We supply teaching kits to schools and training centres, which use them in robotics lessons and fit their own sensors to them. We need a four-wheel robot car kit that finds obstacles by ultrasound, 3,000 a year.

1. Ready to run, leads included and whichever way its sensor looks, it fits in 280 x 170 x 175 mm. Without cells it weighs at most 850 g.
2. It carries 0.3 kg on top.
3. It reaches 0.5 m/s on a level floor and can turn round in a corridor 350 mm wide, loaded, on vinyl with a tyre grip of 0.8.
4. It follows black tape 19 mm wide, with at least 10 mm of clearance under the car.
5. It detects a wall 2 m away and can look 90 degrees to either side while the car stands still. A later lesson pack will make the sensor nod; parts tooled now should allow for that.
6. It also obeys a 38 kHz infrared handset and a phone.
7. Our lessons and add-on boards need an Uno-format controller, programmed over USB, with spare ports.
8. Supply is 7.4 V nominal, from rechargeable cells that the user fits and charges outside the car. One charge gives an hour of level driving.
9. One hand movement stops the motors. A car held with its wheels blocked must not overheat.
10. Each drive must interchange with the hobby gearmotors that schools stock: through shaft 37 mm long and 5.4 mm across, 3.7 mm over flats on the last 8 mm at each end; two 3 mm mounting holes 17.5 mm apart, 20.6 mm behind the shaft. Pupils must be able to open it and count the teeth.
11. Pupils build the car with hand tools, without soldering.
12. Use is indoors, dry, at 10 to 35 °C.

The maker is a small plastics moulder with light assembly. It can't tool a moulding longer than 100 mm.

The designer's answer:

**Turning in the corridor**

The 350 mm corridor settles the layout. With steered front wheels, an 81 mm wheelbase and 35 degrees of lock, the rear axle's middle runs at 81 / tan 35° = 116 mm radius. A nose 178 mm ahead of that axle then sweeps a 425 mm circle, so steering loses. I run the left and right wheels against each other and turn on the spot. The farthest point is the ultrasonic ranger's corner, 143 mm from the middle, which makes a 286 mm circle.

The tyres must then scrub sideways. I count 0.76 kg for the car, 0.1 kg for cells and 0.3 kg of payload: 1.16 kg, or 2.84 N a wheel if shared evenly. The wheels stand 40.5 mm fore and aft of the middle and 59.5 mm to each side, 72 mm out on the diagonal. With all four driven, each needs 0.8 x 2.84 x 40.5 / 72 = 1.28 N. At 32.5 mm tyre radius that is 0.042 N m. With only two driven, the car swings about the idle pair, and each driven wheel needs 0.8 x 2.84 x 81 / 100.5 = 1.83 N, or 0.06 N m. A 130-size motor behind 48:1 stalls at 0.08 N m on 6 V, so four drives work at about half of that and two at three quarters.

The motor's 9,600 rpm gives 200 rpm at the wheel, which is 0.68 m/s on a 65 mm tyre. At 0.5 m/s the four still push with 4 x 0.08 x (1 - 0.5 / 0.68) / 0.0325 = 2.6 N, 23% of the loaded weight. Level rolling takes far less.

**Two flat decks**

The chassis is over 200 mm long, so it can't be moulded here. Sheet metal would put a conductor 2.4 mm under the controller board, in a kit full of loose jumper pins. I choose laser-cut acrylic: two decks of one outline, 231 x 128 mm, cut in to an 88 mm waist that leaves 2.5 mm to the tyres. Six brass standoffs hold them 40 mm apart. The driver's jumper plug reaches 24 mm above the lower deck, and a sensor plug hangs from above, so the wires need that height to bend.

The lower deck carries the wheels' moment. At each drive the floor's push gives 2.84 x 38.9 = 110 N mm at the mount's foot, and the scrub adds 1.88 x 20 = 38 N mm. Over the 9.8 mm left between and beside the two screw holes, that is 3.6 MPa in 5 mm sheet and 10 MPa in 3 mm. Acrylic can craze under a lasting stress of some 10 MPa, so the lower deck is 5 mm. The upper one carries only the payload, the head, the cells and some boards: half the payload on a middle tab gives 1.5 N x 9.5 mm / 13.5 mm³ = 1.1 MPa, and 3 mm is enough.

Each gearbox bolts to an aluminium block, 16 x 6 x 25 mm, sawn from bar, drilled and tapped. Two deck screws 10 mm apart hold it. Their holes are drilled at 3.1 mm, so the wheel can lean out of line by 0.1 / 10, or 0.6 degrees. Laser-cut clearance holes of 3.6 mm would allow 3.4 degrees.

**A gearbox that pupils can open**

The shaft and mounting holes are given. Between them I fit four stages on two centres, the output shaft and a 2 mm steel pin 11.25 mm away: 24/8 x 36/9 x 27/18 x 32/12 = 48. The first stage is a crown gear, because the motor lies across the shaft. All gears are module 0.5 acetal mouldings. The heaviest mesh is the last: 0.08 N m at 8.2 mm radius is 9.8 N, or about 26 MPa in a 2.5 mm face with a form factor of 0.3. Acetal yields at about 60 MPa.

The shaft runs directly in two ABS case halves. The wheel's weight and scrub bend it by 2.84 x 16 + 1.88 x 32.5 = 106 N mm at the start of the flats, about 10 MPa. Ball bearings would add eight bought pieces for no need. The shaft is moulded without draft: 0.6 degrees would leave its inner end at most 5.1 mm across, and a stock wheel would sit loose there. Acetal shrinks by about 2%, or 0.1 mm on 5.4 mm, which frees the shaft from the mould by 0.05 mm all round. The bores round it are straight too.

A polypropylene strap holds the motor, hooked on two lugs. Its legs stop 0.4 mm short of the aluminium block, so it unhooks with the gearbox bolted down. The ABS rim presses on to the shaft's flats. A natural rubber tyre stretches over it, and two keys carry the torque.

**Looking sideways**

Fixed rangers on three sides would need three modules and still leave gaps. One HC-SR04 on a 9 g servo covers 90 degrees each way. The horn is screwed into a nylon base and the servo's body turns with the head, clamped between two nylon bracket halves. The ranger's 8.5 g at about 30 mm, with the rest of the head, comes to some 1.5 x 10⁻⁵ kg m². Reaching 500 degrees a second in 0.05 s takes 0.003 N m against 0.18 N m at stall. The drag of four jumpers and the servo's own lead is the larger unknown, so the jumpers rise in a tall loop. The bracket's arms end in a horn pocket and a pivot for the later nodding servo.

Three reflective sensors look through windows in the lower deck, 12 mm above the floor and within their 15 mm range. They stand 16 mm apart. On 19 mm tape an outer one finds the line after 6.5 mm of drift, and the middle one loses it only after 9.5 mm.

**Power and wiring**

Two protected 18650 cells in series give 7.4 V. A soft pouch pack would be lighter, but pupils can pierce it. The cells lie in a moulded polypropylene holder at the tail of the upper deck.

Each side's two motors share a bridge of four MOSFETs. A bipolar bridge chip would lose 2 V or more, leaving the motors under 6 V. The MOSFETs lose 0.2 V at a stall: 0.2 x 2.4 A = 0.5 W a side, so I fit no heat sink. A lasting stall needs more than the fuse. The controller's step-down regulator feeds 5 V to the servo, the sensors and the Bluetooth module. A shield brings the digital pins out beside 5 V and ground, and D8, D12 and D13 stay free. The line sensors and the Bluetooth module share a socket under the controller.

The holder's black lead runs to a barrel plug at the controller and on to the driver. Its red lead runs to a two-pole rocker switch in the upper deck, between controller and holder: one pole feeds the barrel plug, the other the driver. Pulling the plug pulls the bridges' inputs low, and the motors brake, but that isn't enough. With a USB lead in, the controller stays awake and the driver keeps its supply, and even with the plug out the driver draws 0.4 mA. A single pole would leave the driver joined to the jack, where a USB lead might feed it backwards. With both poles open, controller and driver are cut off from the cells and their supplies from each other. A resettable fuse in the holder holds 2.6 A and trips at 5.2 A.

**Building it**

Gearmotors, boards and the wired holder come ready made. The pupil screws sensors, gearmotors, driver and standoffs to the lower deck, and wires the motors to the driver's screw terminals, not in the model yet, while it is open. Controller, infrared board, switch, holder and head go on the upper deck. The switch's leads and the driver's black lead pass through a slot there. Receptacles push on to the switch's tabs, and the driver's two contacts are snapped into their plug. The decks are joined, the leads between them plugged in, then the shield and jumpers. The wheels go on last, which keeps the sides open for the plugs. Every lead between the decks ends in a plug, so the upper deck lifts off again.

**Check against the brief**

- Size: met, within 280 x 170 x 175 mm. 254 mm long at the worst head angle, about 154 mm wide over the black battery lead, about 154 mm high over the jumper loop.
- Mass: met on an estimate of 765 g against 850 g.
- Payload, speed and corridor: met by calculation, at 1.1 MPa in the upper deck under 0.3 kg, 0.5 m/s with push to spare, and 286 mm of the 350. The turn takes about half the stall torque.
- Clearance: met, 12 mm under the line sensors against 10. Following the tape is to be tested; the sensors' spacing and range suit it.
- Looking sideways: met, 90 degrees each way. A wall at 2 m is to be tested.
- Nodding: the arms allow for it; the moving frame isn't designed.
- Handset, phone, USB and spare ports: met by the choice of boards. An Uno add-on board has to take the shield's place, since the shield has no sockets on top. The car can't drive then, so driving with one stays open: the shield needs such sockets, and jumpers that leave sideways. With the Bluetooth module plugged in, a program loads only while the phone sends nothing.
- One hour: met on an estimate of 1.3 A, since 2.5 Ah cells give 1.9 h.
- Stopping: met. One press on the rocker takes the driver's supply away, with a USB lead in or not, and nothing draws on the cells in storage.
- Blocked wheels: missed. Four motors stalled at 6 V and the electronics take about 5.3 A, hardly above the trip point, and the cells give less while the bridges switch 7.4 V down to 6 V: 4.8 x 6 / 7.4 + 0.5 = 4.4 A. If the fuse stays closed, motors and driver run hot. The driver must switch off a side whose stall lasts, whatever the program asks; current and delay have to be found by test, also with one motor blocked. Its 1.2 A and its partner's share lie close to the 2 x 1.2 x 0.042 / 0.08 = 1.3 A that a side takes in a turn on the spot, which must still pass. If no delay parts the two, each motor needs its own current sensing.
- Interchange: met by the sizes drawn. The mounting holes are 17.5 mm apart and 20.6 mm behind the 37 mm shaft, and both its ends are 5.4 mm across and 3.7 mm over the 8 mm flats. A trial has to show that the shaft leaves the mould without draft.
- Opening: met. With wheel and strap off, two screws and two bolts free a gearbox's cover.
- Hand tools, no soldering: met once the driver has its terminals.
- Indoor use at 10 to 35 °C: missed at the warm end, where the fuse holds less than the 2.5 A of a turn on the spot. It needs a higher rating, once the stall cut-out guards the motors.
- Moulding length: met; the longest is 76.5 mm against 100.
- 3,000 a year: 12,000 of each drive part take 200 hours a mould at a minute a shot. Assembly hours are still to be worked out.

Three weak spots remain. A turn on the spot draws about 2.5 A against the fuse's 2.6 A, so long spins on a grippier floor may open it until it is uprated. The ranger stands 18 mm ahead of the nose when it looks forward and takes the first knock, so the deck needs a bumper ahead of it. The black battery lead bows about 9 mm outside the left rear tyre and can snag; it has to be rerouted over the upper deck.

**Hot motors and an untried shaft**

The model that follows doesn't have the stall cut-out. No car goes to a school before it is in, and no mould for a part that fits round the shaft, the rim included, is cut before the shaft has passed its trial.

design.py (build123d, millimetres) builds the pieces and their assembly, and ends with product, the parts list, where each made piece names the folder of its shop programs. Its other words: bodies: what moves as one, the first standing still; joins: how the copies of a body hold; joints: a tree, each at 0 in the pose drawn; flexible: thin and springy; couples: gears, screws, belts and cables; rolls: how it runs on the floor; cables: drawn only; order: each copy with the way it comes from, and how far; show: about six seconds of the product at work; along: threaded on before the wire is fixed; yearly: how many are made in a year; spec: the ratings, loads, sizes and flows of such a product; drives: what moves each axis; tools: tool points with their payload. Part 1 of 3:

FILE: design.py
"""Four-wheel ultrasonic robot car. The nose is toward -x, the left side toward -y."""
import math

from build123d import *


UP = (Align.CENTER, Align.CENTER, Align.MIN)
DOWN = (Align.CENTER, Align.CENTER, Align.MAX)
DRAFT = 0.7
SLOPE = math.tan(math.radians(DRAFT))
SHUT_OFF = math.tan(math.radians(3.5))  # the lean of faces along which a mould's halves close on each other
SIDES = (-1, 1)
LEAD_IN = 0.3

# Screws
M3, M3_HOLE, NUT_H = 3, 3.2, 2.4

# Chassis
AXLE_X, AXLE_Z = 40.5, 32.5
CLEARANCE, LOWER_T, DECK_GAP, UPPER_T = 15, 5, 40, 3
LOWER_TOP = CLEARANCE + LOWER_T
UPPER_Z = LOWER_TOP + DECK_GAP
UPPER_TOP = UPPER_Z + UPPER_T
NOSE_X, TAIL_X, HORN_X, DECK_HALF, WAIST_HALF, TAB_W = -120, 111, 75, 64, 44, 9
NOTCH_X, NOTCH_L, NOTCH_DEEP, SLOT_Y, SLOT_W = 61, 12, 2.5, 22, 4
CABLE_HOLE_X, CABLE_HOLE_D = 59, 17
LOWER_HOLE, UPPER_HOLE = 3.6, 3.4
BLOCK_FIT = 3.1  # drilled: the two screws of a motor block set its wheel straight within 0.6 degrees
POSTS = [(x, side * 53.5) for x in (-80, 0, 80) for side in SIDES]
SPARE_LOWER = [(90, 0), (77, -35), (77, 35), (-92, -35), (-92, 35)]
SPARE_UPPER = [(-92, -35), (-106, -23), (-106, 23), (-25, -20), (-25, 20), (-14, -34), (-14, 34), (53, -32), (53, 32)]
STANDOFF_AF, STANDOFF_THREAD, STANDOFF_DRILLED, TAP_DRILL = 5, 7, 9, 2.5
HEAD_POST, BOARD_POST = 12, 6

# Gearbox: origin on the axle, x toward the motor, z toward the wheel
GEARBOX_Y = 33
CASE_NOSE, CASE_BACK, CASE_HALF_H, CASE_HALF_W, CASE_R = -11.3, 25.5, 11.2, 9.4, 5
CASE_WALL, CASE_FLOOR = 1.2, 8.1
NECK_END, NECK_HALF_W = 36.5, 8.6
LUG_X, LUG_L, LUG_W, STRAP_T = 32, 2.5, 3.4, 0.8
STRAP_TIP = LUG_X - 3  # short of the motor block, so that the strap unhooks with the gearbox bolted down
MOUNT_X, MOUNT_PITCH = 20.6, 17.5  # TT gearmotor mounting holes
MOUNTS = [(MOUNT_X, side * MOUNT_PITCH / 2) for side in SIDES]
CASE_SCREWS = [(22.5, side * 4.9) for side in SIDES]
CASE_SCREW_SEAT = 5.4
PEGS = [(x, side * y) for x, y in ((-8.4, 8.3), (6.9, 9.3)) for side in SIDES]
SHAFT_D, SHAFT_FLATS, SHAFT_L, FLAT_L = 5.4, 3.7, 37, 8  # TT wheel shaft
SHAFT_PLAY = 0.1
PIN_X, PIN_D, PIN_L, PIN_Z, PIN_BORE = 11.25, 2, 16, -7, 2.1

# Gears, 24/8 x 36/9 x 27/18 x 32/12 = 48
MODULE, PRESSURE_ANGLE, TOOTH_THINNING = 0.5, 20, 0.05
PINION_TEETH, CROWN_TEETH, CROWN_PINION = 8, 24, 9
SECOND_WHEEL, SECOND_PINION, THIRD_WHEEL, THIRD_PINION, OUTPUT_TEETH = 36, 18, 27, 12, 32
PINION_SHIFT, PINION_TIP, PINION_X, PINION_FACE, PINION_L, PINION_END = 0.3, 2.55, 16.2, 3.6, 6, 0.8
CROWN_Z, CROWN_WEB, CROWN_ROOT, CROWN_TIP, CROWN_IN, CROWN_OUT, CROWN_TOP = -4, -3, -2.7, -1.8, 6, 7, 1
SECOND_Z, THIRD_Z, OUTPUT_Z, GEAR_FACE, END_PLAY = -1.3, 2.9, 5.2, 2, 0.1
SECOND_GATE, THIRD_GATE, DIMPLE_R, DIMPLE_DEEP = 5.5, 4.1, 1.3, 0.6  # the gates' stubs lie in dimples, off the thrust faces
WHEEL_RPM, RUNNING_NM, STALL_NM = 200, 0.03, 0.08  # the gearmotor at 6 V

# 130-size motor
MOTOR_D, MOTOR_FLATS, CAN_L, CAP_L, MOTOR_BOSS_D, CAP_BOSS_D = 20, 15, 20, 5, 6, 9
MOTOR_L = CAN_L + CAP_L
TERMINAL_X, TERMINAL_Z, TERMINAL_OUT = 5.5, -22, 9.5

# Motor block
BLOCK_W, BLOCK_T, BLOCK_H, BLOCK_PITCH, BLOCK_THREAD, BLOCK_DRILLED = 16, 6, 25, 10, 7, 9
BLOCK_HOLES = [BLOCK_H / 2 + side * MOUNT_PITCH / 2 for side in SIDES]
BLOCK_X, BLOCK_Y = AXLE_X + MOUNT_X, GEARBOX_Y - CASE_HALF_W - BLOCK_T / 2
BLOCK_SCREWS = [(end * BLOCK_X + k * BLOCK_PITCH / 2, side * BLOCK_Y) for end in SIDES for side in SIDES for k in SIDES]

# Wheel: z toward the outside
TYRE_R, TREAD_BASE, WHEEL_HALF, RIM_R, BARREL_R, FLANGE_Z = 32.5, 31.7, 13, 26, 24.6, 10.3
LIP_ROUND, THROAT_R, THROAT_Z, BARREL_IN = 0.6, 21.3, 7, 23  # the mould parts at the throat
SPOKES, SPOKE_ROOT, SPOKE_TIP, SPOKE_END, SPOKE_BLEND, SPOKE_ROUND, SPOKE_BACK, SPOKE_WALL = 5, 10.6, 5.2, 24, 6.5, 1.5, 2, 1.4
DISH_R, DISH_Z, HUB_CAP_R, HUB_CAP_Z, HUB_R = 8.9, 8.8, 4.7, 11.4, 4
TREAD_PITCHES, TREAD_BLOCK = 24, 7.2
TYRE_STRETCH = 0.55  # its bore is moulded 2% under the rim
TREAD_ROWS = [(0.6, 3), (3.9, 6.3), (7.2, 10.4)]
HUB_Z, HUB_SOCKET, PIPS, PIP_R = -16, FLAT_L + 0.6, 4, 6.5
WHEEL_Y = GEARBOX_Y + SHAFT_L / 2 - FLAT_L - HUB_Z
WHEEL_TURN = {"rear left": -12, "rear right": -12, "front left": 8, "front right": 0}

# Head: origin on the pan axis under the bracket, x the way it looks
PAN_X, PAN_TO_RIGHT, PAN_HALF_RANGE = -99, 85, 90
BASE_Z = UPPER_TOP + HEAD_POST
BASE_L, BASE_W, BASE_T, BASE_HOLE_X, BASE_HOLE_Y, COLLAR_R, COLLAR_H = 38, 36, 2, 15, 14, 10.5, 10.5
HEAD_POSTS = [(PAN_X + k * BASE_HOLE_X, -k * BASE_HOLE_Y) for k in SIDES]
HORN_SEAT, HORN_T, HORN_L, HORN_W, HORN_SOCKET, HORN_SCREW_X = 4.5, 1.5, 16.6, 4, 1.8, 6.3
SERVO_REAR, SERVO_FRONT, SERVO_W, EAR_OVER, EAR_Z, EAR_T = -5.9, 16.3, 11.8, 5, 1.5, 2.5  # SG90 micro servo, 22.2 x 11.8 x 29
SERVO_FACE, SERVO_BACK, SERVO_BEVEL, DOME_Z, SPLINE_Z, SPLINE_D = -2.7, 18.8, 2.5, -6.7, -10.2, 4.8
POCKET_L, POCKET_W, EAR_SLOT_L, EAR_SLOT_T = 23.2, 12.4, 33, 2.9  # takes an SG90 up to 23 x 12.2
HEAD_Z = BASE_Z + HORN_SEAT + HORN_SOCKET - SPLINE_Z
BRACKET_REAR, BRACKET_FRONT, BRACKET_H, BRACKET_HALF, ARM_IN, ARM_T = -12.8, 23.4, 11, 8, 11.5, 2
BRACKET_SCREWS = [(x, 7.7) for x in (-9.4, 20)]
EYE_X, EYE_Z, ARM_R, EYE_D = 28.3, 25, 4.8, 7.2  # the arms' ends would take a second servo, which this kit lacks
RANGER_L, RANGER_H, RANGER_T, CAN_D, CAN_H, CAN_PITCH = 45, 20, 1.4, 16, 12, 26  # HC-SR04
RANGER_X, RANGER_Z = BRACKET_FRONT + 2, 7.5  # three pads keep its chips and solder joints off the bracket
RANGER_LOW, RANGER_TOP = RANGER_Z - RANGER_H / 2, RANGER_Z + RANGER_H / 2
FOOT_HALF, FOOT_T, TIE_D = 3, 1.2, 1
ARM_WINDOW_X, ARM_WINDOW_Z = 17.3, 12.3
RANGER_HOLES = [(20.5 * a, 8 * b) for a in SIDES for b in SIDES]
RANGER_PIN_Z, RANGER_PLUG_Y = -1.5, 11.3

# Battery holder for two protected 18650 cells, 65 to 70 long and up to 18.8 across, which the user fits
HOLDER_X, HOLDER_L, HOLDER_W, HOLDER_H, HOLDER_FLOOR, HOLDER_END, HOLDER_SILL = 88.5, 76.5, 42, 20, 2, 1.4, 13
CELL_Y, CELL_Z, EYELET_RECESS, EYELET_HEAD, LINK_T, LINK_W = 10, 11.4, 0.4, 0.5, 0.3, 7.5
SPRING_R, SPRING_WIRE, SPRING_FOOT = 4.5, 0.6, 0.7
FUSE_L, FUSE_W, FUSE_T, FUSE_TABS, FUSE_DROP = 7.4, 4, 1, 15, 7.2  # resettable strap fuse under the minus contact
CLIP_FROM, CLIP_TO, CLIP_Z = 13.5, 33.5, 18.2
HOLDER_INSIDE = HOLDER_L / 2 - HOLDER_END

# Battery switch, a rocker in the upper deck between controller and holder
SWITCH_X, SWITCH_W, SWITCH_L, SWITCH_DEEP = 58, 12.8, 19, 13.5
SWITCH_TABS = [(a * 3.5, b * 5) for b in (1, -1) for a in (1, -1)]  # two from the cells, one to the power plug, one to the driver

# Boards. A header is (x, y of pin 1, pins, direction of the row in degrees).
PCB_T, PITCH, PIN_SIDE, HEADER_BASE, HEADER_TOP, SOCKET_H, PLUG_L = 1.6, 2.54, 0.64, 2.6, 8.57, 8.5, 14
UNO_L, UNO_W, UNO_REAR = 68.6, 53.4, 44  # Uno R3 outline, holes and sockets
UNO_HOLES = [(66.04, 7.62), (66.04, 35.56), (13.97, 2.54), (15.24, 50.8)]
UNO_SOCKETS = {"power": (27.94, 2.54, 8, 0), "analog": (50.8, 2.54, 6, 0), "high": (18.8, 50.8, 10, 0), "low": (45.72, 50.8, 8, 0)}
UNO_Z, UNO_REST = UPPER_TOP + NUT_H, (9, 49.5)
JACK_AT, JACK_L, JACK_AXIS = (11.4, 7.62), 13.7, 6.5
USB_AT = (-6.2, 38.1)
JACK_TAGS = [Pos(0, 0) * Rot(Z=90), Pos(-6, 0) * Rot(Z=90), Pos(-3, -4.7)]
SENSOR_AT, SENSOR_WAYS, SENSOR_PITCH = (49, 44.5), 8, 2.5  # JST XH under the controller, for what lies between the decks
SENSOR_L, SENSOR_W, SENSOR_H, SENSOR_OFF, SENSOR_FLOOR, SENSOR_MATED = 22.4, 5.75, 7, 0.5, 2.1, 9.8
SENSOR_PINS = [(k - (SENSOR_WAYS - 1) / 2) * SENSOR_PITCH for k in range(SENSOR_WAYS)]
SHIELD_X, SHIELD_Y = 14.3, -4
SHIELD_Z = UNO_Z + PCB_T + SOCKET_H + HEADER_BASE
SHIELD_HOLE = (65.5, 7.6)
SHIELD_HEADERS = {"signal": (22, 33, 16, 0), "volts": (22, 33 + PITCH, 16, 0), "ground": (22, 33 + 2 * PITCH, 16, 0),
                  "ranger": (27.5, 19, 4, 90), "select": (19.5, 13.8, 2, 0)}
DRIVER_SIDE, DRIVER_HOLE_PITCH = 43, 37
DRIVER_HOLES = [(a * DRIVER_HOLE_PITCH / 2, b * DRIVER_HOLE_PITCH / 2) for a in SIDES for b in SIDES]
DRIVER_INPUTS = (6, -18.5, 4, 0)
DRIVER_TERMINAL_X, DRIVER_TERMINAL_Y, TERMINAL_PITCH = 17.2, -8.4, 5
DRIVER_SUPPLY, SUPPLY_PITCH, SUPPLY_W, SUPPLY_Z, SUPPLY_FACE, SUPPLY_PLUG_L = (-3, -14.5), 3.96, 7.86, 3.4, 5.7, 13  # JST VH, side entry
LINE_X, LINE_PITCH, LINE_FRONT, LINE_REAR, LINE_W = -90, 16, -24.5, 17, 14  # on the lower deck, trimmers toward the open nose
LINE_SENSORS = [(LINE_X, k * LINE_PITCH) for k in (-1, 0, 1)]
LINE_Z, LINE_HEADER = LOWER_TOP + NUT_H, (14.7, -PITCH, 3, 90)
OPTIC_X, OPTIC_L, OPTIC_W, OPTIC_H, OPTIC_SPACER = -12, 10.2, 5.8, 7, 3.4  # TCRT5000L, its face 12 above the floor
REMOTE_AT, REMOTE_FRONT, REMOTE_REAR, REMOTE_W = (-85, 42), -5, 15, 18
REMOTE_HEADER = (11.5, -PITCH, 3, 90)
INFRARED_AT = (7, 5.8)
BENT_BASE, BENT_TIP, BENT_Z = 4.16, 10.04, 1.33
RADIO_AT, RADIO_L, RADIO_W, TAPE_T = (7, 34), 35.7, 15.2, 1  # HC-06


def polar(radius, degrees):
    return radius * math.cos(math.radians(degrees)), radius * math.sin(math.radians(degrees))


def header_pins(x, y, count, direction):
    return [(x + dx, y + dy) for dx, dy in (polar(k * PITCH, direction) for k in range(count))]


def on_controller(x, y):
    """A point of the controller, on the deck."""
    return UNO_REAR - y, x - UNO_L / 2


# ---------------------------------------------------------------- chassis

def deck_outline(*cable_holes):
    """Both decks: arc ends, wheel cut-outs, middle tabs and round cable holes."""
    with BuildSketch() as outline:
        Rectangle(2 * HORN_X, 2 * WAIST_HALF)
        SlotOverall(2 * DECK_HALF, TAB_W, rotation=90)
        for x, tip in ((-HORN_X, NOSE_X), (HORN_X, TAIL_X)):
            with BuildLine():
                ThreePointArc((x, -DECK_HALF), (tip, 0), (x, DECK_HALF))
                Line((x, DECK_HALF), (x, -DECK_HALF))
            make_face()
        with GridLocations(2 * NOTCH_X, 2 * WAIST_HALF, 2, 2):
            Rectangle(NOTCH_L, 2 * NOTCH_DEEP, mode=Mode.SUBTRACT)
        fillet([v for v in outline.vertices() if abs(v.Y) < WAIST_HALF + 1 or abs(v.X) > HORN_X - 1], 0.8)
        with Locations(*[(x, 0) for x in cable_holes]):
            Circle(CABLE_HOLE_D / 2, mode=Mode.SUBTRACT)
    return outline.sketch


def make_lower_deck():
    with BuildPart() as deck:
        extrude(deck_outline(-CABLE_HOLE_X, CABLE_HOLE_X), LOWER_T, dir=(0, 0, 1))
        with BuildSketch():  # each line sensor looks through a window, which also keeps it from turning
            with Locations(*[(x + OPTIC_X, y) for x, y in LINE_SENSORS]):
                RectangleRounded(OPTIC_L + 1, OPTIC_W + 0.6, 0.6)
        extrude(amount=LOWER_T, mode=Mode.SUBTRACT)
        with Locations(*POSTS, *DRIVER_HOLES, *LINE_SENSORS, *SPARE_LOWER):
            Hole(LOWER_HOLE / 2)
        with Locations(*BLOCK_SCREWS):
            Hole(BLOCK_FIT / 2)
    return deck.part


def make_upper_deck():
    with BuildPart() as deck:
        extrude(deck_outline(-CABLE_HOLE_X), UPPER_T, dir=(0, 0, 1))
        with BuildSketch():
            with GridLocations(2 * NOTCH_X, 2 * SLOT_Y, 2, 2):
                RectangleRounded(NOTCH_L, SLOT_W, 1)
            with Locations(on_controller(SENSOR_AT[0], SENSOR_AT[1] + SENSOR_OFF)):  # for the sensor socket
                RectangleRounded(SENSOR_W + 2, SENSOR_L + 2, 1)
            with Locations((SWITCH_X, 0)):
                RectangleRounded(SWITCH_W + 0.2, SWITCH_L + 0.2, 0.25)
        extrude(amount=UPPER_T, mode=Mode.SUBTRACT)
        head = [(PAN_X + a * BASE_HOLE_X, b * BASE_HOLE_Y) for a in SIDES for b in SIDES]
        holder = [(HOLDER_X + side * CELL_Y, 0) for side in SIDES]
        with Locations(*POSTS, *head, *holder, *[on_controller(*p) for p in UNO_HOLES], REMOTE_AT, *SPARE_UPPER):
            Hole(UPPER_HOLE / 2)
    return deck.part


def standoff(length):
    """Hexagon brass, M3 from both ends; the short ones are tapped through."""
    with BuildPart() as post:
        with BuildSketch():
            RegularPolygon(STANDOFF_AF / 2, 6, major_radius=False)
        extrude(amount=length)
        with BuildPart(mode=Mode.INTERSECT) as turned:
            Cylinder(3, length, align=UP)
            chamfer(turned.edges().filter_by(GeomType.CIRCLE), 0.5)
        if length < 2 * STANDOFF_DRILLED:
            Hole(M3 / 2)
        else:
            with Locations(Plane.XY, Plane.YX.offset(-length)):
                Cylinder(M3 / 2, STANDOFF_THREAD, align=UP, mode=Mode.SUBTRACT)
                Cylinder(TAP_DRILL / 2, STANDOFF_DRILLED, align=UP, mode=Mode.SUBTRACT)
    return post.part


def make_deck_standoff():
    return standoff(DECK_GAP)


def make_head_standoff():
    return standoff(HEAD_POST)


def make_board_standoff():
    return standoff(BOARD_POST)


def make_motor_block():
    with BuildPart() as block:
        Box(BLOCK_W, BLOCK_T, BLOCK_H, align=UP)
        with Locations(Plane.XZ):
            with Locations(*[(0, z) for z in BLOCK_HOLES]):
                Hole(M3_HOLE / 2)
        with GridLocations(BLOCK_PITCH, 0, 2, 1):
            Cylinder(M3 / 2, BLOCK_THREAD, align=UP, mode=Mode.SUBTRACT)
            Cylinder(TAP_DRILL / 2, BLOCK_DRILLED, align=UP, mode=Mode.SUBTRACT)
    return block.part


# ---------------------------------------------------------------- gearmotor

def flatted(diameter, flats):
    """A circle with two flats, which face along y."""
    with BuildSketch() as section:
        Circle(diameter / 2)
        Rectangle(diameter + 1, flats, mode=Mode.INTERSECT)
    return section.sketch


def funnel(radius, downward=False):
    """The lead-in of a bore that runs up, or down, from z = 0."""
    return Solid.make_cone(radius + LEAD_IN, radius, LEAD_IN, Plane.YX if downward else Plane.XY)


def case_plan(inset):
    with BuildSketch() as plan:
        with Locations(((CASE_NOSE + CASE_BACK) / 2, 0)):
            Rectangle(CASE_BACK - CASE_NOSE - 2 * inset, 2 * (CASE_HALF_H - inset))
        fillet(plan.vertices().group_by(Axis.X)[0], CASE_R - inset)
    return plan.sketch


def motor_seat():
    """The room for the motor, above the parting face; its end wall is drafted."""
    with BuildPart() as seat:
        extrude(Plane.YZ.offset(CASE_BACK - 1) * flatted(MOTOR_D + 0.1, MOTOR_FLATS + 0.1), MOTOR_L)
        with BuildSketch():
            with Locations((CASE_BACK - 0.1, 0)):
                Rectangle(NECK_END - CASE_BACK + 2, 2 * MOTOR_D, align=(Align.MIN, Align.CENTER))
        extrude(amount=CASE_FLOOR, taper=DRAFT, mode=Mode.INTERSECT)
    return seat.part


def journal(low, high):
    """A bore for the output shaft, straight as the shaft is, with a lead-in at the top."""
    radius = (SHAFT_D + SHAFT_PLAY) / 2
    with BuildPart() as bore:
        with Locations((0, 0, low)):
            Cylinder(radius, high - low, align=UP)
        add(Pos(Z=high) * funnel(radius, downward=True))
    return bore.part


def case_shell():
    """What both halves of the gearbox share, above the parting face."""
    with BuildPart() as shell:
        # neck round the motor
        with BuildSketch(Plane.YZ.offset(CASE_BACK - 1)):
            add(flatted(2 * CASE_HALF_H, 2 * NECK_HALF_W))
        extrude(amount=NECK_END - CASE_BACK + 1)
        with BuildSketch():
            Rectangle(2 * NECK_END, 2 * NECK_END)
        extrude(amount=CASE_HALF_W, taper=DRAFT, mode=Mode.INTERSECT)
        # gear room
        extrude(case_plan(0), CASE_HALF_W, taper=DRAFT)
        fillet(shell.faces().sort_by(Axis.Z)[-1].edges(), 0.6)
        extrude(case_plan(CASE_WALL), CASE_FLOOR, taper=DRAFT, mode=Mode.SUBTRACT)
        # motor seat, and the hole for its bush
        add(motor_seat(), mode=Mode.SUBTRACT)
        with Locations(Plane.YZ.offset(CASE_BACK)):
            Cylinder(MOTOR_BOSS_D / 2 + 0.05, 2 * CASE_WALL + 1, mode=Mode.SUBTRACT)
        # bosses for bolts, screws and pegs
        for side in SIDES:
            with BuildSketch():
                with Locations((21.4, side * 6.75)):
                    RectangleRounded(7, 7.5, 2.2)
            extrude(amount=CASE_FLOOR + 0.2, taper=-DRAFT)
        with Locations(*PEGS):
            Cone(1.7, 1.7 + CASE_FLOOR * SLOPE, CASE_FLOOR, align=UP)
        with Locations(*MOUNTS):
            Cone(M3_HOLE / 2 + CASE_HALF_W * SLOPE, M3_HOLE / 2, CASE_HALF_W, align=UP, mode=Mode.SUBTRACT)
        # eye at the nose
        with BuildSketch():
            with Locations((CASE_NOSE - 2, 0)):
                RectangleRounded(5.4, 5.2, 0.6)
                Circle(1.3, mode=Mode.SUBTRACT)
        extrude(amount=1.25)
        # ramped lug for the strap
        with BuildSketch(Plane.XZ):
            with Locations((LUG_X, NECK_HALF_W)):
                Polygon((0, 0), (LUG_L, 0), (0.8, STRAP_T), (0, STRAP_T), align=None)
        extrude(amount=LUG_W / 2, both=True)
    return shell.part


def make_gearbox_cover():
    bore, pin_hole, peg_hole = (SHAFT_D + SHAFT_PLAY) / 2, PIN_D / 2 + 0.01, 0.82
    with BuildPart() as cover:
        add(case_shell())
        with Locations((0, 0, CASE_HALF_W)):
            Cylinder(4, 0.8, align=UP)
        with Locations((PIN_X, 0, CASE_HALF_W)):
            Cylinder(2, 0.8, align=UP)
        Hole(bore)
        with Locations((PIN_X, 0)):
            Cylinder(pin_hole, PIN_Z + PIN_L + END_PLAY, align=UP, mode=Mode.SUBTRACT)
        for x, radius in ((0, bore), (PIN_X, pin_hole)):
            add(Pos(x, 0, CASE_FLOOR) * funnel(radius), mode=Mode.SUBTRACT)
        with Locations(*PEGS):
            Cylinder(peg_hole, 3, align=UP, mode=Mode.SUBTRACT)
            add(funnel(peg_hole), mode=Mode.SUBTRACT)
        with Locations(*[(x, y, CASE_SCREW_SEAT - 1) for x, y in CASE_SCREWS]):
            Cone(2.65, 2.7, CASE_FLOOR - CASE_SCREW_SEAT + 1.2, align=UP)
        with Locations(*CASE_SCREWS):
            Hole(0.95)
        with Locations(*[(x, y, CASE_SCREW_SEAT) for x, y in CASE_SCREWS]):
            Cone(1.7, 1.75, CASE_HALF_W - CASE_SCREW_SEAT, align=UP, mode=Mode.SUBTRACT)
    return cover.part


def make_gearbox_base():
    pin_hole = PIN_D / 2 - 0.015
    with BuildPart() as base:
        add(mirror(case_shell(), Plane.XY, mode=Mode.PRIVATE))
        with Locations((0, 0, -CASE_FLOOR)):
            Cone(3.8, 3.7, CASE_FLOOR + SECOND_Z - END_PLAY, align=UP)
        with Locations((PIN_X, 0, -CASE_FLOOR)):
            Cone(2.2, 2.1, CASE_FLOOR + CROWN_Z - END_PLAY, align=UP)
        add(journal(-CASE_HALF_W, SECOND_Z - END_PLAY), mode=Mode.SUBTRACT)
        with Locations((PIN_X, 0, PIN_Z)):
            Cylinder(pin_hole, -PIN_Z, align=UP, mode=Mode.SUBTRACT)
        add(Pos(PIN_X, 0, CROWN_Z - END_PLAY) * funnel(pin_hole, downward=True), mode=Mode.SUBTRACT)
        with Locations(*PEGS):
            Cylinder(0.75, 2.5, align=UP)
        chamfer(base.edges().group_by(Axis.Z)[-1], 0.2)
        with Locations(*CASE_SCREWS):
            Cylinder(0.68, 6, align=DOWN, mode=Mode.SUBTRACT)
    return base.part


def half_tooth(teeth, shift, radius):
    """Half the angle, in degrees, that an involute tooth fills at that radius."""
    involute = lambda angle: math.tan(angle) - angle
    pressure, pitch_r = math.radians(PRESSURE_ANGLE), MODULE * teeth / 2
    thickness = MODULE * (math.pi / 2 + 2 * shift * math.tan(pressure)) - TOOTH_THINNING
    local = math.acos(min(pitch_r * math.cos(pressure) / radius, 1))
    return math.degrees(thickness / (2 * pitch_r) + involute(pressure) - involute(local))


def gear_outline(teeth, shift=0.0, tip=None, root=None):
    """An involute spur gear with a tooth on +x."""
    pitch_r = MODULE * teeth / 2
    tip, root = tip or pitch_r + MODULE * (1 + shift), root or pitch_r - MODULE * (1.25 - shift)
    foot = max(root, pitch_r * math.cos(math.radians(PRESSURE_ANGLE)))
    flank = [(r, half_tooth(teeth, shift, r)) for r in (foot, (foot + tip) / 2, tip)]
    edges, step = [], 360 / teeth
    for middle in (k * step for k in range(teeth)):
        rise, fall = ([polar(r, middle + way * half) for r, half in flank] for way in SIDES)
        before, after, following = (polar(root, middle + a) for a in (-flank[0][1], flank[0][1], step - flank[0][1]))
        edges += [Edge.make_three_point_arc(*rise), Edge.make_line(rise[-1], fall[-1]), Edge.make_three_point_arc(*fall), Edge.make_line(after, following)]
        if foot > root:
            edges += [Edge.make_line(before, rise[0]), Edge.make_line(fall[0], after)]
    return Face(Wire(edges))


def make_pinion():
    """Pressed on until the motor's shaft meets the end of its blind bore."""
    bore = 0.99  # 0.02 tight on the shaft, whose knurl bites 0.09 deep
    with BuildPart() as pinion:
        extrude(gear_outline(PINION_TEETH, PINION_SHIFT, PINION_TIP, 1.7), PINION_FACE, dir=(0, 0, 1))
        with Locations((0, 0, PINION_FACE)):
            Cylinder(PINION_TIP, PINION_L - PINION_FACE, align=UP)
        with Locations((0, 0, PINION_L)):
            Cylinder(bore, PINION_L - PINION_END, align=DOWN, mode=Mode.SUBTRACT)
            add(funnel(bore, downward=True), mode=Mode.SUBTRACT)
    return pinion.part


def crown_gap(radius):
    """The gap between two crown teeth at that radius: the rack that fits the pinion there."""
    rolling = radius * PINION_TEETH / CROWN_TEETH
    base = MODULE * PINION_TEETH / 2 * math.cos(math.radians(PRESSURE_ANGLE))
    lean = math.tan(math.acos(base / rolling))
    half = rolling * math.radians(half_tooth(PINION_TEETH, PINION_SHIFT, rolling)) + TOOTH_THINNING
    corners = [(way * (half + (z + rolling) * lean), z) for way, z in ((-1, CROWN_ROOT), (1, CROWN_ROOT), (1, CROWN_TIP), (-1, CROWN_TIP))]
    return Wire.make_polygon([(radius, y, z) for y, z in corners])


def make_crown_gear():
    with BuildPart() as crown:
        with Locations((0, 0, CROWN_Z)):
            Cylinder(CROWN_OUT, CROWN_TIP - CROWN_Z, align=UP)
        with Locations((0, 0, CROWN_WEB)):
            Cylinder(CROWN_IN, CROWN_TIP - CROWN_WEB, align=UP, mode=Mode.SUBTRACT)
        with PolarLocations(0, CROWN_TEETH):
            add(Solid.make_loft([crown_gap(r) for r in (CROWN_IN - 0.1, (CROWN_IN + CROWN_OUT) / 2, CROWN_OUT + 0.1)], ruled=True), mode=Mode.SUBTRACT)
        extrude(Pos(Z=CROWN_WEB) * gear_outline(CROWN_PINION, 0.4, 2.9), CROWN_TOP - CROWN_WEB, dir=(0, 0, 1))
        Hole(PIN_BORE / 2)
        add(Pos(Z=CROWN_Z) * funnel(PIN_BORE / 2), mode=Mode.SUBTRACT)
    return crown.part


def gate_dimple(x, z):
    return Solid.make_cone(DIMPLE_R, DIMPLE_R - 0.2, DIMPLE_DEEP, Plane((x, 0, z)))


def make_second_gear():
    """Runs free on the output shaft."""
    with BuildPart() as gear:
        extrude(Pos(Z=SECOND_Z) * gear_outline(SECOND_WHEEL, -0.3), GEAR_FACE, dir=(0, 0, 1))
        extrude(Pos(Z=SECOND_Z) * gear_outline(SECOND_PINION), OUTPUT_Z - END_PLAY - SECOND_Z, dir=(0, 0, 1))
        add(journal(SECOND_Z, OUTPUT_Z - END_PLAY), mode=Mode.SUBTRACT)
        add(gate_dimple(SECOND_GATE, SECOND_Z), mode=Mode.SUBTRACT)
    return gear.part


def make_third_gear():
    """Runs free on the pin, above the crown gear."""
    with BuildPart() as gear:
        extrude(Pos(Z=THIRD_Z) * gear_outline(THIRD_WHEEL), GEAR_FACE, dir=(0, 0, 1))
        pinion = Pos(Z=THIRD_Z) * Rot(Z=180 / THIRD_PINION) * gear_outline(THIRD_PINION, 0.5, 3.66)
        extrude(pinion, CASE_FLOOR - END_PLAY - THIRD_Z, dir=(0, 0, 1))
        with Locations((0, 0, THIRD_Z)):
            Cylinder(2.1, THIRD_Z - CROWN_TOP - END_PLAY, align=DOWN)
        Hole(PIN_BORE / 2)
        add(Pos(Z=CROWN_TOP + END_PLAY) * funnel(PIN_BORE / 2), mode=Mode.SUBTRACT)
        add(gate_dimple(THIRD_GATE, THIRD_Z), mode=Mode.SUBTRACT)
    return gear.part


def make_output_shaft():
    shoulder = SHAFT_L / 2 - FLAT_L
    with BuildPart() as shaft:
        Cylinder(SHAFT_D / 2, SHAFT_L, rotation=(0, 0, 90))  # without draft; its seam ends at the flats
        with Locations(*[(0, side * (SHAFT_FLATS / 2 + 1), end * (shoulder + FLAT_L / 2)) for side in SIDES for end in SIDES]):
            Box(SHAFT_D, 2, FLAT_L, mode=Mode.SUBTRACT)
        extrude(Pos(Z=OUTPUT_Z) * gear_outline(OUTPUT_TEETH), 2.5, dir=(0, 0, 1))
        with Locations((0, 0, OUTPUT_Z)):
            Cylinder(3.75, CASE_FLOOR - END_PLAY - OUTPUT_Z, align=UP)
        chamfer([e for k in (0, -1) for e in shaft.faces().sort_by(Axis.Z)[k].edges()], 0.3)
        with Locations(Plane.XY.offset(1), Plane.YX.offset(1)):  # cored from both ends
            Cone(0.7, 0.95, SHAFT_L / 2 - 1, align=UP, mode=Mode.SUBTRACT)
    return shaft.part


def strap_room():
    """The side view of what the strap goes round."""
    end = CASE_BACK + MOTOR_L
    half = [(STRAP_TIP, NECK_HALF_W + (NECK_END + 0.5 - STRAP_TIP) * SHUT_OFF), (NECK_END + 0.5, NECK_HALF_W), (end, MOTOR_FLATS / 2 + 0.1)]
    with BuildSketch() as room:
        Polygon(*[(x, -z) for x, z in half], *half[::-1], align=None)
        fillet(room.vertices().group_by(Axis.X)[-1], 1.5)
    return room.sketch


def strap_window():
    with BuildSketch() as window:
        with Locations((LUG_X, 0)):
            Rectangle(LUG_L + 0.4, LUG_W + 0.3, align=(Align.MIN, Align.CENTER))
    return window.sketch


def make_motor_strap():
    end = CASE_BACK + MOTOR_L
    with BuildPart() as strap:
        with BuildSketch(Plane.XZ):
            add(strap_room())
            offset(amount=STRAP_T)
        extrude(amount=5, both=True)
        with BuildSketch(Plane.YZ.offset(STRAP_TIP)):
            Rectangle(8.6, 30)
        extrude(amount=MOTOR_L, taper=DRAFT, mode=Mode.INTERSECT)
        extrude(Plane.XZ * strap_room(), 5, both=True, mode=Mode.SUBTRACT)
        with Locations(Plane.YZ.offset(end)):
            Cylinder(7, STRAP_T, align=UP)
            Hole(CAP_BOSS_D / 2 + 0.1)
        extrude(strap_window(), CASE_HALF_H, both=True, mode=Mode.SUBTRACT)
    return strap.part


def make_motor_can():
    with BuildPart() as can:
        extrude(flatted(MOTOR_D, MOTOR_FLATS), -CAN_L)
        fillet(can.faces().sort_by(Axis.Z)[-1].edges(), 0.8)
        extrude(Pos(Z=-0.6) * flatted(MOTOR_D - 1, MOTOR_FLATS - 1), -CAN_L, mode=Mode.SUBTRACT)
        Cylinder(MOTOR_BOSS_D / 2, 1.6, align=UP)
        Hole(1.02)
        with Locations((0, 0, -CAN_L)):  # slits beside the two tabs that hold the cap
            with GridLocations(MOTOR_D, 3, 2, 2):
                Box(3, 0.6, 2, align=UP, mode=Mode.SUBTRACT)
        with Locations(*[(side * 5.5, flat * MOTOR_FLATS / 2, -15.5) for side in SIDES for flat in SIDES]):  # stops for the magnets
            Box(1, 0.6, 1.4, mode=Mode.SUBTRACT)
    return can.part


def make_motor_magnet():
    with BuildPart() as magnet:
        with BuildSketch(Plane.XY.offset(-3)):
            add(flatted(MOTOR_D - 1, MOTOR_FLATS - 4))
            Circle(6.8, mode=Mode.SUBTRACT)
            split(bisect_by=Plane.YZ)
        extrude(amount=-12)
    return magnet.part


def make_motor_cap():
    with BuildPart() as cap:
        extrude(Pos(Z=-CAN_L) * flatted(MOTOR_D, MOTOR_FLATS), -CAP_L)
        fillet(cap.faces().sort_by(Axis.Z)[0].edges(), 1.6)
        extrude(Pos(Z=-CAN_L) * flatted(MOTOR_D - 3, MOTOR_FLATS - 3), 1.5 - CAP_L, mode=Mode.SUBTRACT)
        extrude(Pos(Z=-MOTOR_L) * flatted(CAP_BOSS_D, CAP_BOSS_D - 1.5), -2)
        with Locations(*[(side * MOTOR_D / 2, 0, -CAN_L) for side in SIDES]):  # grooves for the can's tabs
            Box(1.6, 3.6, CAP_L, align=DOWN, mode=Mode.SUBTRACT)
        with Locations(*[(side * TERMINAL_X, MOTOR_FLATS / 2, TERMINAL_Z) for side in SIDES]):
            Box(0.3, MOTOR_FLATS / 2, 2, mode=Mode.SUBTRACT)
        Hole(1.02)
    return cap.part


def make_motor_brush():
    """A leaf from the solder tag to the commutator."""
    with BuildPart() as brush:
        with BuildSketch():
            path = [(TERMINAL_X, TERMINAL_OUT), (TERMINAL_X, 3.6), (2.17, 2.2), (2.17, -1.5)]
            Polygon(*[(x + 0.15, y) for x, y in path], *[(x - 0.15, y) for x, y in path[::-1]], align=None)
        extrude(amount=1, both=True)
    return brush.part


def make_motor_rotor():
    tip = CASE_BACK - PINION_X - PINION_END
    with BuildPart() as rotor:
        with BuildSketch(Plane.XY.offset(-4.5)):  # three wound poles
            Circle(6.4)
            with PolarLocations(5.5, 3):
                Rectangle(5, 1.6, mode=Mode.SUBTRACT)
        extrude(amount=-9)
        with Locations((0, 0, -2.5)):
            Cylinder(4.5, 13, align=DOWN)
        with Locations((0, 0, TERMINAL_Z - 1.4)):
            Cylinder(2, 6, align=UP)  # commutator
        with Locations((0, 0, tip)):
            Cylinder(1, 36, align=DOWN)
        chamfer(rotor.edges().sort_by(Axis.Z)[-1], 0.2)
        with BuildSketch(Plane.XY.offset(tip - 0.8)):  # straight knurl under the pinion
            Polygon(*[polar(1.08 - 0.16 * (k % 2), 15 * k) for k in range(24)], align=None)
        extrude(amount=-4)
    return rotor.part


# ---------------------------------------------------------------- wheel

def spoke_star(inset=0):
    """Five tapering spokes, blended into each other."""
    root, tip = SPOKE_ROOT / 2 - inset, SPOKE_TIP / 2 - inset
    with BuildSketch() as star:
        with PolarLocations(0, SPOKES):
            Polygon((0, -root), (SPOKE_END, -tip), (SPOKE_END, tip), (0, root), align=None)
        fillet([v for v in star.vertices() if math.hypot(v.X, v.Y) < THROAT_R], SPOKE_BLEND + inset)
    return star.sketch


def spoke_hollow(wall=SPOKE_WALL):
    """The spokes are channels, open toward the car"""
    ceiling = [(0, DISH_Z), (6.5, DISH_Z), (8.6, 10), (10.4, 12.1), (15, 12), (19.5, 11.3), (22, 9)]
    with BuildPart() as hollow:
        with BuildSketch(Plane.XZ) as section:
            Polygon((0, SPOKE_BACK), *[(r, z - wall) for r, z in ceiling], (22.2, SPOKE_BACK), align=None)
            fillet([v for v in section.vertices() if v.X > 1 and v.Y > THROAT_Z], 2)
        revolve(axis=Axis.Z)
        extrude(Pos(Z=SPOKE_BACK) * spoke_star(wall), WHEEL_HALF, dir=(0, 0, 1), taper=DRAFT, mode=Mode.INTERSECT)
        flanks = [face for face in hollow.faces() if abs(face.normal_at().Z - SLOPE) < 0.001]
        fillet([edge for face in flanks for edge in face.edges() if edge.center().Z > SPOKE_BACK + 1 and sum(edge in other.edges() for other in flanks) == 1], SPOKE_WALL / 2)
    return hollow.part


def rim_spokes():
    """Deep spokes with rounded edges, which arch down into the barrel, round a dish with a cap."""
    with BuildPart() as spokes:
        with BuildSketch(Plane.XZ):
            with BuildLine():
                Spline((DISH_R - 1, 12.5), (15, 12.4), (20, 11.8), (BARREL_IN + 0.4, 9), tangents=((1, 0), (1, -1.6)))
                Polyline((BARREL_IN + 0.4, 9), (BARREL_IN + 0.4, THROAT_Z), (0, THROAT_Z), (0, 12.5), (DISH_R - 1, 12.5))
            make_face()
        revolve(axis=Axis.Z)
        extrude(Pos(Z=THROAT_Z) * spoke_star(), WHEEL_HALF - THROAT_Z, dir=(0, 0, 1), taper=DRAFT, mode=Mode.INTERSECT)
        face = spokes.faces().filter_by(GeomType.REVOLUTION).sort_by(SortBy.AREA)[-1]
        fillet([edge for edge in face.edges() if DISH_R < math.hypot(edge.center().X, edge.center().Y) < BARREL_IN], SPOKE_ROUND)
        extrude(Pos(Z=THROAT_Z) * spoke_star(), THROAT_Z - SPOKE_BACK, dir=(0, 0, -1), taper=DRAFT)
        with BuildSketch(Plane.XZ) as dish:
            with BuildLine():
                Polyline((DISH_R + 1.2, 12.7), (0, WHEEL_HALF), (0, HUB_CAP_Z), (HUB_CAP_R - 0.1, HUB_CAP_Z), (HUB_CAP_R + 0.1, DISH_Z))
                bowl = RadiusArc((HUB_CAP_R + 0.1, DISH_Z), (DISH_R - 0.3, 11.6), -4.6)
                TangentArc(bowl @ 1, (DISH_R + 1.2, 12.7), tangent=bowl % 1)
            make_face()
            fillet([v for v in dish.vertices() if 1 < v.X < PIP_R], 0.5)
        revolve(axis=Axis.Z, mode=Mode.SUBTRACT)
        with Locations((0, 0, DISH_Z - 0.3)):  # mock wheel nuts
            with PolarLocations(PIP_R, PIPS):
                Cone(0.75, 0.5, 1.6, align=UP)
    return spokes.part


def tyre_keys():
    """Two ribs across the rim's bed, which sit in notches of the tyre's beads"""
    with BuildSketch() as keys:
        with PolarLocations(BARREL_R, 2):
            Polygon((-0.6, -1.6), (0.8, -1.2), (0.8, 1.2), (-0.6, 1.6), align=None)
    return keys.sketch


def make_rim():
    with BuildPart() as rim:
        with BuildSketch(Plane.XZ) as section:  # a plain lip rolls into the cone that the spokes stand in
            front = [(BARREL_IN, THROAT_Z - 0.8), (THROAT_R, THROAT_Z - 0.5), (THROAT_R - 0.05, THROAT_Z), (23.2, WHEEL_HALF - 0.3), (RIM_R, WHEEL_HALF), (RIM_R, FLANGE_Z + 0.3)]
            barrel = [(BARREL_R, FLANGE_Z), (BARREL_R, -FLANGE_Z), (25.4, -FLANGE_Z - 0.3), (25.4, -WHEEL_HALF), (BARREL_IN + 0.3, -WHEEL_HALF)]
            Polygon(*front, *barrel, align=None)
            fillet(section.vertices().sort_by(Axis.Y)[-2], 2)
            fillet(section.vertices().sort_by(Axis.Y)[-1], LIP_ROUND)
        revolve(axis=Axis.Z)
        add(rim_spokes())
        add(spoke_hollow(), mode=Mode.SUBTRACT)
        with Locations((0, 0, HUB_Z)):
            Cone(HUB_R, HUB_R + 0.3, DISH_Z - 1 - HUB_Z, align=UP)
        extrude(tyre_keys(), FLANGE_Z + 0.3, both=True)
        # socket, 0.08 tight on the flats of the shaft
        extrude(Pos(Z=HUB_Z) * flatted(SHAFT_D - 0.02, SHAFT_FLATS - 0.08), HUB_SOCKET, mode=Mode.SUBTRACT)
        chamfer(rim.faces().sort_by(Axis.Z)[0].inner_wires()[0].edges(), LEAD_IN)
        with Locations(*[(0, side * (SHAFT_FLATS / 2 + 0.2), HUB_Z + 1) for side in SIDES]):  # crush ribs, 0.2 into each flat
            Cone(0.2, 0.4, HUB_SOCKET - 1, align=UP)
        # the coring behind the socket is narrower than the gap between the ribs, so its pin draws out past them
        extrude(Pos(Z=HUB_Z + HUB_SOCKET) * flatted(4.6, 3), 17, taper=DRAFT, mode=Mode.SUBTRACT)
    return rim.part


def make_tyre():
    bead, lip = BARREL_R - TYRE_STRETCH, RIM_R - TYRE_STRETCH
    with BuildPart() as tread:
        with BuildSketch(Plane.XZ):
            for side in SIDES:
                for low, high in TREAD_ROWS:
                    with Locations((TYRE_R, side * (low + high) / 2)):
                        Rectangle(1.2, high - low, align=(Align.MAX, Align.CENTER))
        revolve(axis=Axis.Z)
        with BuildSketch(Plane.YZ):
            zigzag = [(-1.2, -WHEEL_HALF), (1.3, -3.45), (-0.3, 0), (1.3, 3.45), (-1.2, WHEEL_HALF)]
            Polygon(*[(y + TREAD_BLOCK / 2, z) for y, z in zigzag], *[(y - TREAD_BLOCK / 2, z) for y, z in zigzag[::-1]], align=None)
        extrude(amount=TYRE_R + 1, dir=(1, 0, 0), mode=Mode.INTERSECT)
    with BuildPart() as tyre:
        with BuildSketch(Plane.XZ):
            with BuildLine():
                Polyline((29.8, 0), (29.8, 8.8), (28.6, 10.2), (26.6, 8), (bead, 8), (bead, FLANGE_Z), (lip, FLANGE_Z + 0.3), (lip, 12.6), (27.5, WHEEL_HALF))
                ThreePointArc((27.5, WHEEL_HALF), (30.2, 12.4), (TREAD_BASE, 10.6))
                Line((TREAD_BASE, 10.6), (TREAD_BASE, 0))
                mirror(about=Plane.XZ)
            make_face()
        revolve(axis=Axis.Z)
        with PolarLocations(0, TREAD_PITCHES):
            add(tread.solids())
        extrude(tyre_keys(), FLANGE_Z + 0.3, both=True, mode=Mode.SUBTRACT)
    return tyre.part


# ---------------------------------------------------------------- head

def horn_cross(play):
    with BuildSketch() as cross:
        for turn in (0, 90):
            SlotOverall(HORN_L + 2 * play, HORN_W + 2 * play, rotation=turn)
        Circle(3.5 + play)
    return cross.sketch


def make_head_base():
    bore = COLLAR_R - 1.5
    with BuildPart() as base:
        with BuildSketch():
            RectangleRounded(BASE_L, BASE_W, 3)
            with GridLocations(2 * BASE_HOLE_X, 2 * BASE_HOLE_Y, 2, 2):
                Circle(M3_HOLE / 2, mode=Mode.SUBTRACT)
        extrude(amount=BASE_T)
        Cone(COLLAR_R, COLLAR_R - COLLAR_H * SLOPE, COLLAR_H, align=UP)
        Cone(bore, bore - 0.1, HORN_SEAT - HORN_T, align=UP, mode=Mode.SUBTRACT)
        with Locations((0, 0, HORN_SEAT + HORN_T)):
            Cone(bore, bore + 0.1, COLLAR_H, align=UP, mode=Mode.SUBTRACT)
        extrude(Pos(Z=HORN_SEAT) * horn_cross(0.05), HORN_T, mode=Mode.SUBTRACT)
        Hole(2.5)
        with BuildSketch(Plane.XY.offset(HORN_SEAT - HORN_T)):  # bosses for the horn's screws
            with GridLocations(2 * HORN_SCREW_X + 1.4, 0, 2, 1):
                SlotCenterToCenter(1.4, 3.6)
        extrude(amount=-3)
        with GridLocations(2 * HORN_SCREW_X, 0, 2, 1):
            Hole(0.68)
    return base.part


def spline_outline():
    with BuildSketch() as spline:
        Polygon(*[polar(SPLINE_D / 2 - 0.25 * (k % 2), 9 * k) for k in range(40)], align=None)
    return spline.sketch


def make_servo_horn():
    with BuildPart() as horn:
        extrude(horn_cross(0), HORN_T)
        Cylinder(3.5, 4.5, align=UP)
        extrude(Pos(Z=HORN_SOCKET) * spline_outline(), 3, mode=Mode.SUBTRACT)
        Hole(1.1)
        with PolarLocations(HORN_SCREW_X, 4):  # opened to clear the screws
            Hole(0.95)
    return horn.part


def make_servo_case():
    middle, length = (SERVO_REAR + SERVO_FRONT) / 2, SERVO_FRONT - SERVO_REAR
    with BuildPart() as case:
        with BuildSketch(Plane.XY.offset(SERVO_FACE)):
            with Locations((middle, 0)):
                RectangleRounded(length, SERVO_W, 0.8)
        extrude(amount=SERVO_BACK - SERVO_FACE)
        fillet(case.faces().sort_by(Axis.Z)[-1].edges(), 0.6)
        with Locations(Pos(SERVO_REAR, 0, SERVO_BACK) * Rot(Y=45)):  # the lid is bevelled over the lead
            Box(SERVO_BEVEL * math.sqrt(2), SERVO_W, SERVO_BEVEL * math.sqrt(2), mode=Mode.SUBTRACT)
        with BuildSketch(Plane.XY.offset(SERVO_BACK - 4)):  # the seam of its lid
            with Locations((middle, 0)):
                Rectangle(length + 1, SERVO_W + 1)
                RectangleRounded(length - 0.4, SERVO_W - 0.4, 0.6, mode=Mode.SUBTRACT)
        extrude(amount=0.25, mode=Mode.SUBTRACT)
        with BuildSketch(Plane.XY.offset(EAR_Z)):
            with Locations((middle, 0)):
                Rectangle(length + 2 * EAR_OVER, SERVO_W - 0.4)
                with GridLocations(28, 0, 2, 1):
                    Circle(1, mode=Mode.SUBTRACT)
        extrude(amount=EAR_T)
        with BuildSketch(Plane.XY.offset(DOME_Z)):
            Circle(5.8)
            with Locations((6, 0)):
                Circle(2.8)
        extrude(amount=SERVO_FACE - DOME_Z)
        with Locations((0, 0, DOME_Z)):
            Cylinder(SPLINE_D / 2 + 0.05, 6, align=UP, mode=Mode.SUBTRACT)
    return case.part


def make_servo_output():
    with BuildPart() as output:
        extrude(Pos(Z=SPLINE_Z) * spline_outline(), 3)
        with Locations((0, 0, SPLINE_Z + 3)):
            Cylinder(SPLINE_D / 2, DOME_Z + 6 - SPLINE_Z - 3, align=UP)
        with Locations((0, 0, SPLINE_Z)):
            Cylinder(0.8, 6, align=UP, mode=Mode.SUBTRACT)
    return output.part


def bracket_rise(z):
    """The box's top and bottom lean as the mould's steps do, z out from the middle of the head"""
    return (z - BRACKET_HALF) * SHUT_OFF


def bracket_slice(z, bottom):
    lean = z * SLOPE
    with BuildSketch(Plane.XY.offset(z)) as cut:
        with Locations((BRACKET_REAR + lean, bottom + bracket_rise(z))):
            Rectangle(BRACKET_FRONT - BRACKET_REAR - 2 * lean, BRACKET_H - bottom, align=Align.MIN)
    return cut.sketch


def servo_pocket():
    """What the servo and its ears take out of a bracket half. Crush ribs reach in to the smallest servo."""
    middle, deep = (SERVO_REAR + SERVO_FRONT) / 2, POCKET_W / 2
    slot_top = EAR_Z - deep * SLOPE + EAR_SLOT_T
    with BuildPart() as pocket:
        for y, wide, high in ((BRACKET_H / 2, POCKET_L, BRACKET_H + 4), (slot_top - EAR_SLOT_T / 2, EAR_SLOT_L, EAR_SLOT_T)):
            with BuildSketch():
                with Locations((middle, y)):
                    Rectangle(wide, high)
            extrude(amount=deep, taper=DRAFT)
        with Locations(*[(middle + end * POCKET_L / 2, y) for end in SIDES for y in (0.6, 9)]):  # on the servo's ends
            Cone(0.35, 0.55, deep, align=UP, mode=Mode.SUBTRACT)
        with Locations(*[(middle + end * 14, slot_top) for end in SIDES]):  # on its ears
            Cone(0.2, 0.35, deep, align=UP, mode=Mode.SUBTRACT)
        with BuildSketch(Plane.XZ.offset(-1)):  # on its side
            with Locations(*[(middle + end * 7, 0) for end in SIDES]):
                Polygon((-0.4, deep), (-0.1, SERVO_W / 2), (0.1, SERVO_W / 2), (0.4, deep), align=None)
        extrude(amount=2 - BRACKET_H, mode=Mode.SUBTRACT)
    return pocket.part

def bracket_half():
    """x forward, y up, z outward."""
    outside, rear, front = ARM_IN + ARM_T, BRACKET_REAR + 0.25, BRACKET_FRONT - 0.25
    nose_low, nose_high = EYE_Z - ARM_R + 0.1, EYE_Z + ARM_R - 0.1
    with BuildPart() as half:
        loft([bracket_slice(0, 0), bracket_slice(BRACKET_HALF, 0)])
        loft([bracket_slice(BRACKET_HALF, 7), bracket_slice(outside, 9.6)])
        with BuildSketch():  # the ranger's lower edge stands on this foot
            heel, toe, sole = BRACKET_FRONT - 0.4, RANGER_X + 1, RANGER_LOW - FOOT_T
            Polygon((heel, sole), (toe, sole), (toe, RANGER_LOW), (RANGER_X, RANGER_LOW), (RANGER_X, RANGER_LOW + 2), (heel, 2), (heel - 1, 2), (heel - 1, 0.5), (heel, -1), align=None)
        extrude(amount=FOOT_HALF)
        add(servo_pocket(), mode=Mode.SUBTRACT)
        with BuildSketch(Plane.YZ):  # two ribs under the shelf
            Polygon((3.5, BRACKET_HALF), (8.6, BRACKET_HALF), (8.6, 11), align=None)
        rib = extrude(amount=0.6, both=True, mode=Mode.PRIVATE)
        with Locations((-2, 0), (12.5, 0)):
            add(rib)
        with BuildSketch(Plane.XY.offset(ARM_IN)) as arm:
            pad = [(front, RANGER_TOP - 4), (RANGER_X, RANGER_TOP - 2), (RANGER_X, nose_low)]
            Polygon((rear, 10.5), (front, 10.5), *pad, (EYE_X, nose_low), (EYE_X, nose_high), (13, 28.6), (rear, 11.4), align=None)
            fillet([v for v in arm.vertices() if v.Y > RANGER_TOP and v.X < EYE_X - 1], 1.5)
            with Locations((EYE_X, EYE_Z)):
                Circle(ARM_R)
            with BuildSketch(mode=Mode.SUBTRACT) as window:
                Polygon((-1, ARM_WINDOW_Z), (ARM_WINDOW_X, ARM_WINDOW_Z), (ARM_WINDOW_X, 22), (13, 22), align=None)
                fillet(window.vertices(), 1)
        extrude(amount=ARM_T)
    return half.part


def make_right_bracket():
    with BuildPart() as bracket:
        add(bracket_half())
        with BuildSketch(Plane.XY.offset(ARM_IN + ARM_T)):  # pocket for a second servo's horn
            for inset, mode in ((0.15, Mode.ADD), (ARM_R - EYE_D / 2, Mode.SUBTRACT)):
                with Locations((EYE_X, EYE_Z)):
                    Circle(ARM_R - inset, mode=mode)
                with Locations((EYE_X - 6, EYE_Z)):
                    SlotCenterToCenter(12, 6.8 - 2 * inset, mode=mode)
        extrude(amount=1.2)
        with Locations((EYE_X, EYE_Z)):
            Hole(EYE_D / 2)
        with Locations(*[(EYE_X - back, EYE_Z) for back in (7, 11)]):
            Hole(1.05)
        with Locations(*BRACKET_SCREWS):
            Cylinder(0.88, BRACKET_HALF - 1.5, align=UP, mode=Mode.SUBTRACT)
    return bracket.part


def make_left_bracket():
    with BuildPart() as bracket:
        add(bracket_half())
        with Locations((EYE_X, EYE_Z, ARM_IN + ARM_T)):  # pivot stub
            Cylinder(2.7, 2.5, align=UP)
            Cylinder(1.5, 2.5, align=UP, mode=Mode.SUBTRACT)
        with Locations(*BRACKET_SCREWS):
            Hole(1.2)
        with Locations(*[(x, y, BRACKET_HALF) for x, y in BRACKET_SCREWS]):
            Cone(2.25, 2.35, ARM_IN + ARM_T - BRACKET_HALF, align=UP, mode=Mode.SUBTRACT)
        mirror(about=Plane.XY, mode=Mode.REPLACE)
    return bracket.part


def make_left_tie():
    """Tie wire: down the ranger between the cans, under the bracket, through the arm's window, and twisted tight on top."""
    off, top_y, low_y = TIE_D / 2 + 0.02, 6.5, 1.7
    face, top, low, outside = RANGER_X + RANGER_T + off, RANGER_TOP + off, RANGER_LOW - FOOT_T - off, ARM_IN + ARM_T + off
    x, z, knot = ARM_WINDOW_X - 0.7, ARM_WINDOW_Z + 0.7, RANGER_X + RANGER_T / 2
    with BuildPart() as tie:
        with BuildLine() as path:
            FilletPolyline((knot + 0.1, top_y, top), (face, top_y, top), (face, low_y, low), (BRACKET_FRONT - 1, low_y, low), (x + 0.4, BRACKET_HALF + off, -off),
                           (x, outside, 9.6), (x, outside, z), (x, ARM_IN - off, z), (RANGER_X - 0.2, top_y, top), (knot - 0.1, top_y, top), radius=0.6)
        with BuildSketch(Plane(path.wire() @ 0, z_dir=path.wire() % 0)):
            Circle(TIE_D / 2)
        sweep(path=path.wire())
        with Locations((knot, top_y, top - 0.2)):
            Cone(0.95, 0.75, 4.5, align=UP)
    return tie.part


def make_right_tie():
    return mirror(make_left_tie(), Plane.XZ)


def make_ranger_board():
    """x across, y up, z the way it looks."""
    with BuildPart() as board:
        Box(RANGER_L, RANGER_H, RANGER_T, align=UP)
        with Locations(*RANGER_HOLES):
            Hole(0.95)
        with Locations((-CAN_PITCH / 2, 0), (CAN_PITCH / 2, 0), (0, 1)):
            Box(6, 9, 1.6, align=DOWN)
        with Locations(*[(side * CAN_PITCH / 2 + k * 5, 0) for side in SIDES for k in SIDES]):  # the cans' soldered pins
            Cone(0.3, 0.45, 1.8, align=DOWN)
        with BuildSketch(Plane.XY.offset(RANGER_T)):  # crystal
            with Locations((0, 7.6)):
                SlotOverall(10, 3.6)
        extrude(amount=3.4)
        with Locations((0, RANGER_PLUG_Y - 1.5)):
            Box(4 * PITCH, 3, 2.8, align=DOWN)
        with Locations(*[(x, RANGER_PLUG_Y + 3, RANGER_PIN_Z) for x, _ in header_pins(-1.5 * PITCH, 0, 4, 0)]):
            Box(PIN_SIDE, 6, PIN_SIDE)
    return board.part


def make_transducer():
    with BuildPart() as can:
        Cylinder(CAN_D / 2, CAN_H, align=UP)
        fillet(can.edges().sort_by(Axis.Z)[-1], 0.7)
        with Locations((0, 0, CAN_H)):
            Cylinder(CAN_D / 2 - 1.7, 1, align=DOWN, mode=Mode.SUBTRACT)
    return can.part


def make_transducer_mesh():
    with BuildPart() as mesh:
        Cylinder(CAN_D / 2 - 1.7, 0.6, align=UP)
    return mesh.part


# ---------------------------------------------------------------- battery holder

def clip_undersides():
    """The four windows in the floor, up to the clips that lean over the cells."""
    inner = HOLDER_W / 2 - 1.3
    with BuildPart() as windows:
        with BuildSketch(Plane.YZ):
            with BuildLine():
                Polyline((inner - 1.9, CLIP_Z), (inner - 2.3, CLIP_Z), (inner - 2.3 - (CLIP_Z + 1) * SHUT_OFF, -1), (inner + 0.05, -1), (inner - 0.12, HOLDER_SILL))
                ThreePointArc((inner - 0.12, HOLDER_SILL), (inner - 0.65, 15.7), (inner - 1.9, CLIP_Z))
            make_face()
        extrude(amount=HOLDER_L / 2)
        with BuildSketch(Plane.XZ):
            ends = [(z, (HOLDER_SILL - z) * SHUT_OFF) for z in (-1, CLIP_Z)]
            Polygon(*[(CLIP_TO + wider, z) for z, wider in ends], *[(CLIP_FROM - wider, z) for z, wider in ends[::-1]], align=None)
        extrude(amount=HOLDER_W, both=True, mode=Mode.INTERSECT)
        mirror(about=Plane.XZ)
        mirror(about=Plane.YZ)
    return windows.part


def holder_end_cuts():
    """Eyelet holes with their recesses, the slot at the right end and the notch for the leads."""
    with BuildPart() as cuts:
        for end in SIDES:
            with Locations(Plane((end * HOLDER_L / 2, 0, 0), x_dir=(0, end, 0), z_dir=(end, 0, 0))):
                with Locations(*[(side * CELL_Y, CELL_Z) for side in SIDES]):
                    Cylinder(3.9, EYELET_RECESS, align=DOWN)
                    Cylinder(1.55, HOLDER_END + 0.1, align=DOWN)
                with Locations((0, CELL_Z if end > 0 else HOLDER_FLOOR + 1.5)):
                    Box(*((1.2, 7) if end > 0 else (5, 2.6)), HOLDER_END + 0.2, align=DOWN)
    return cuts.part
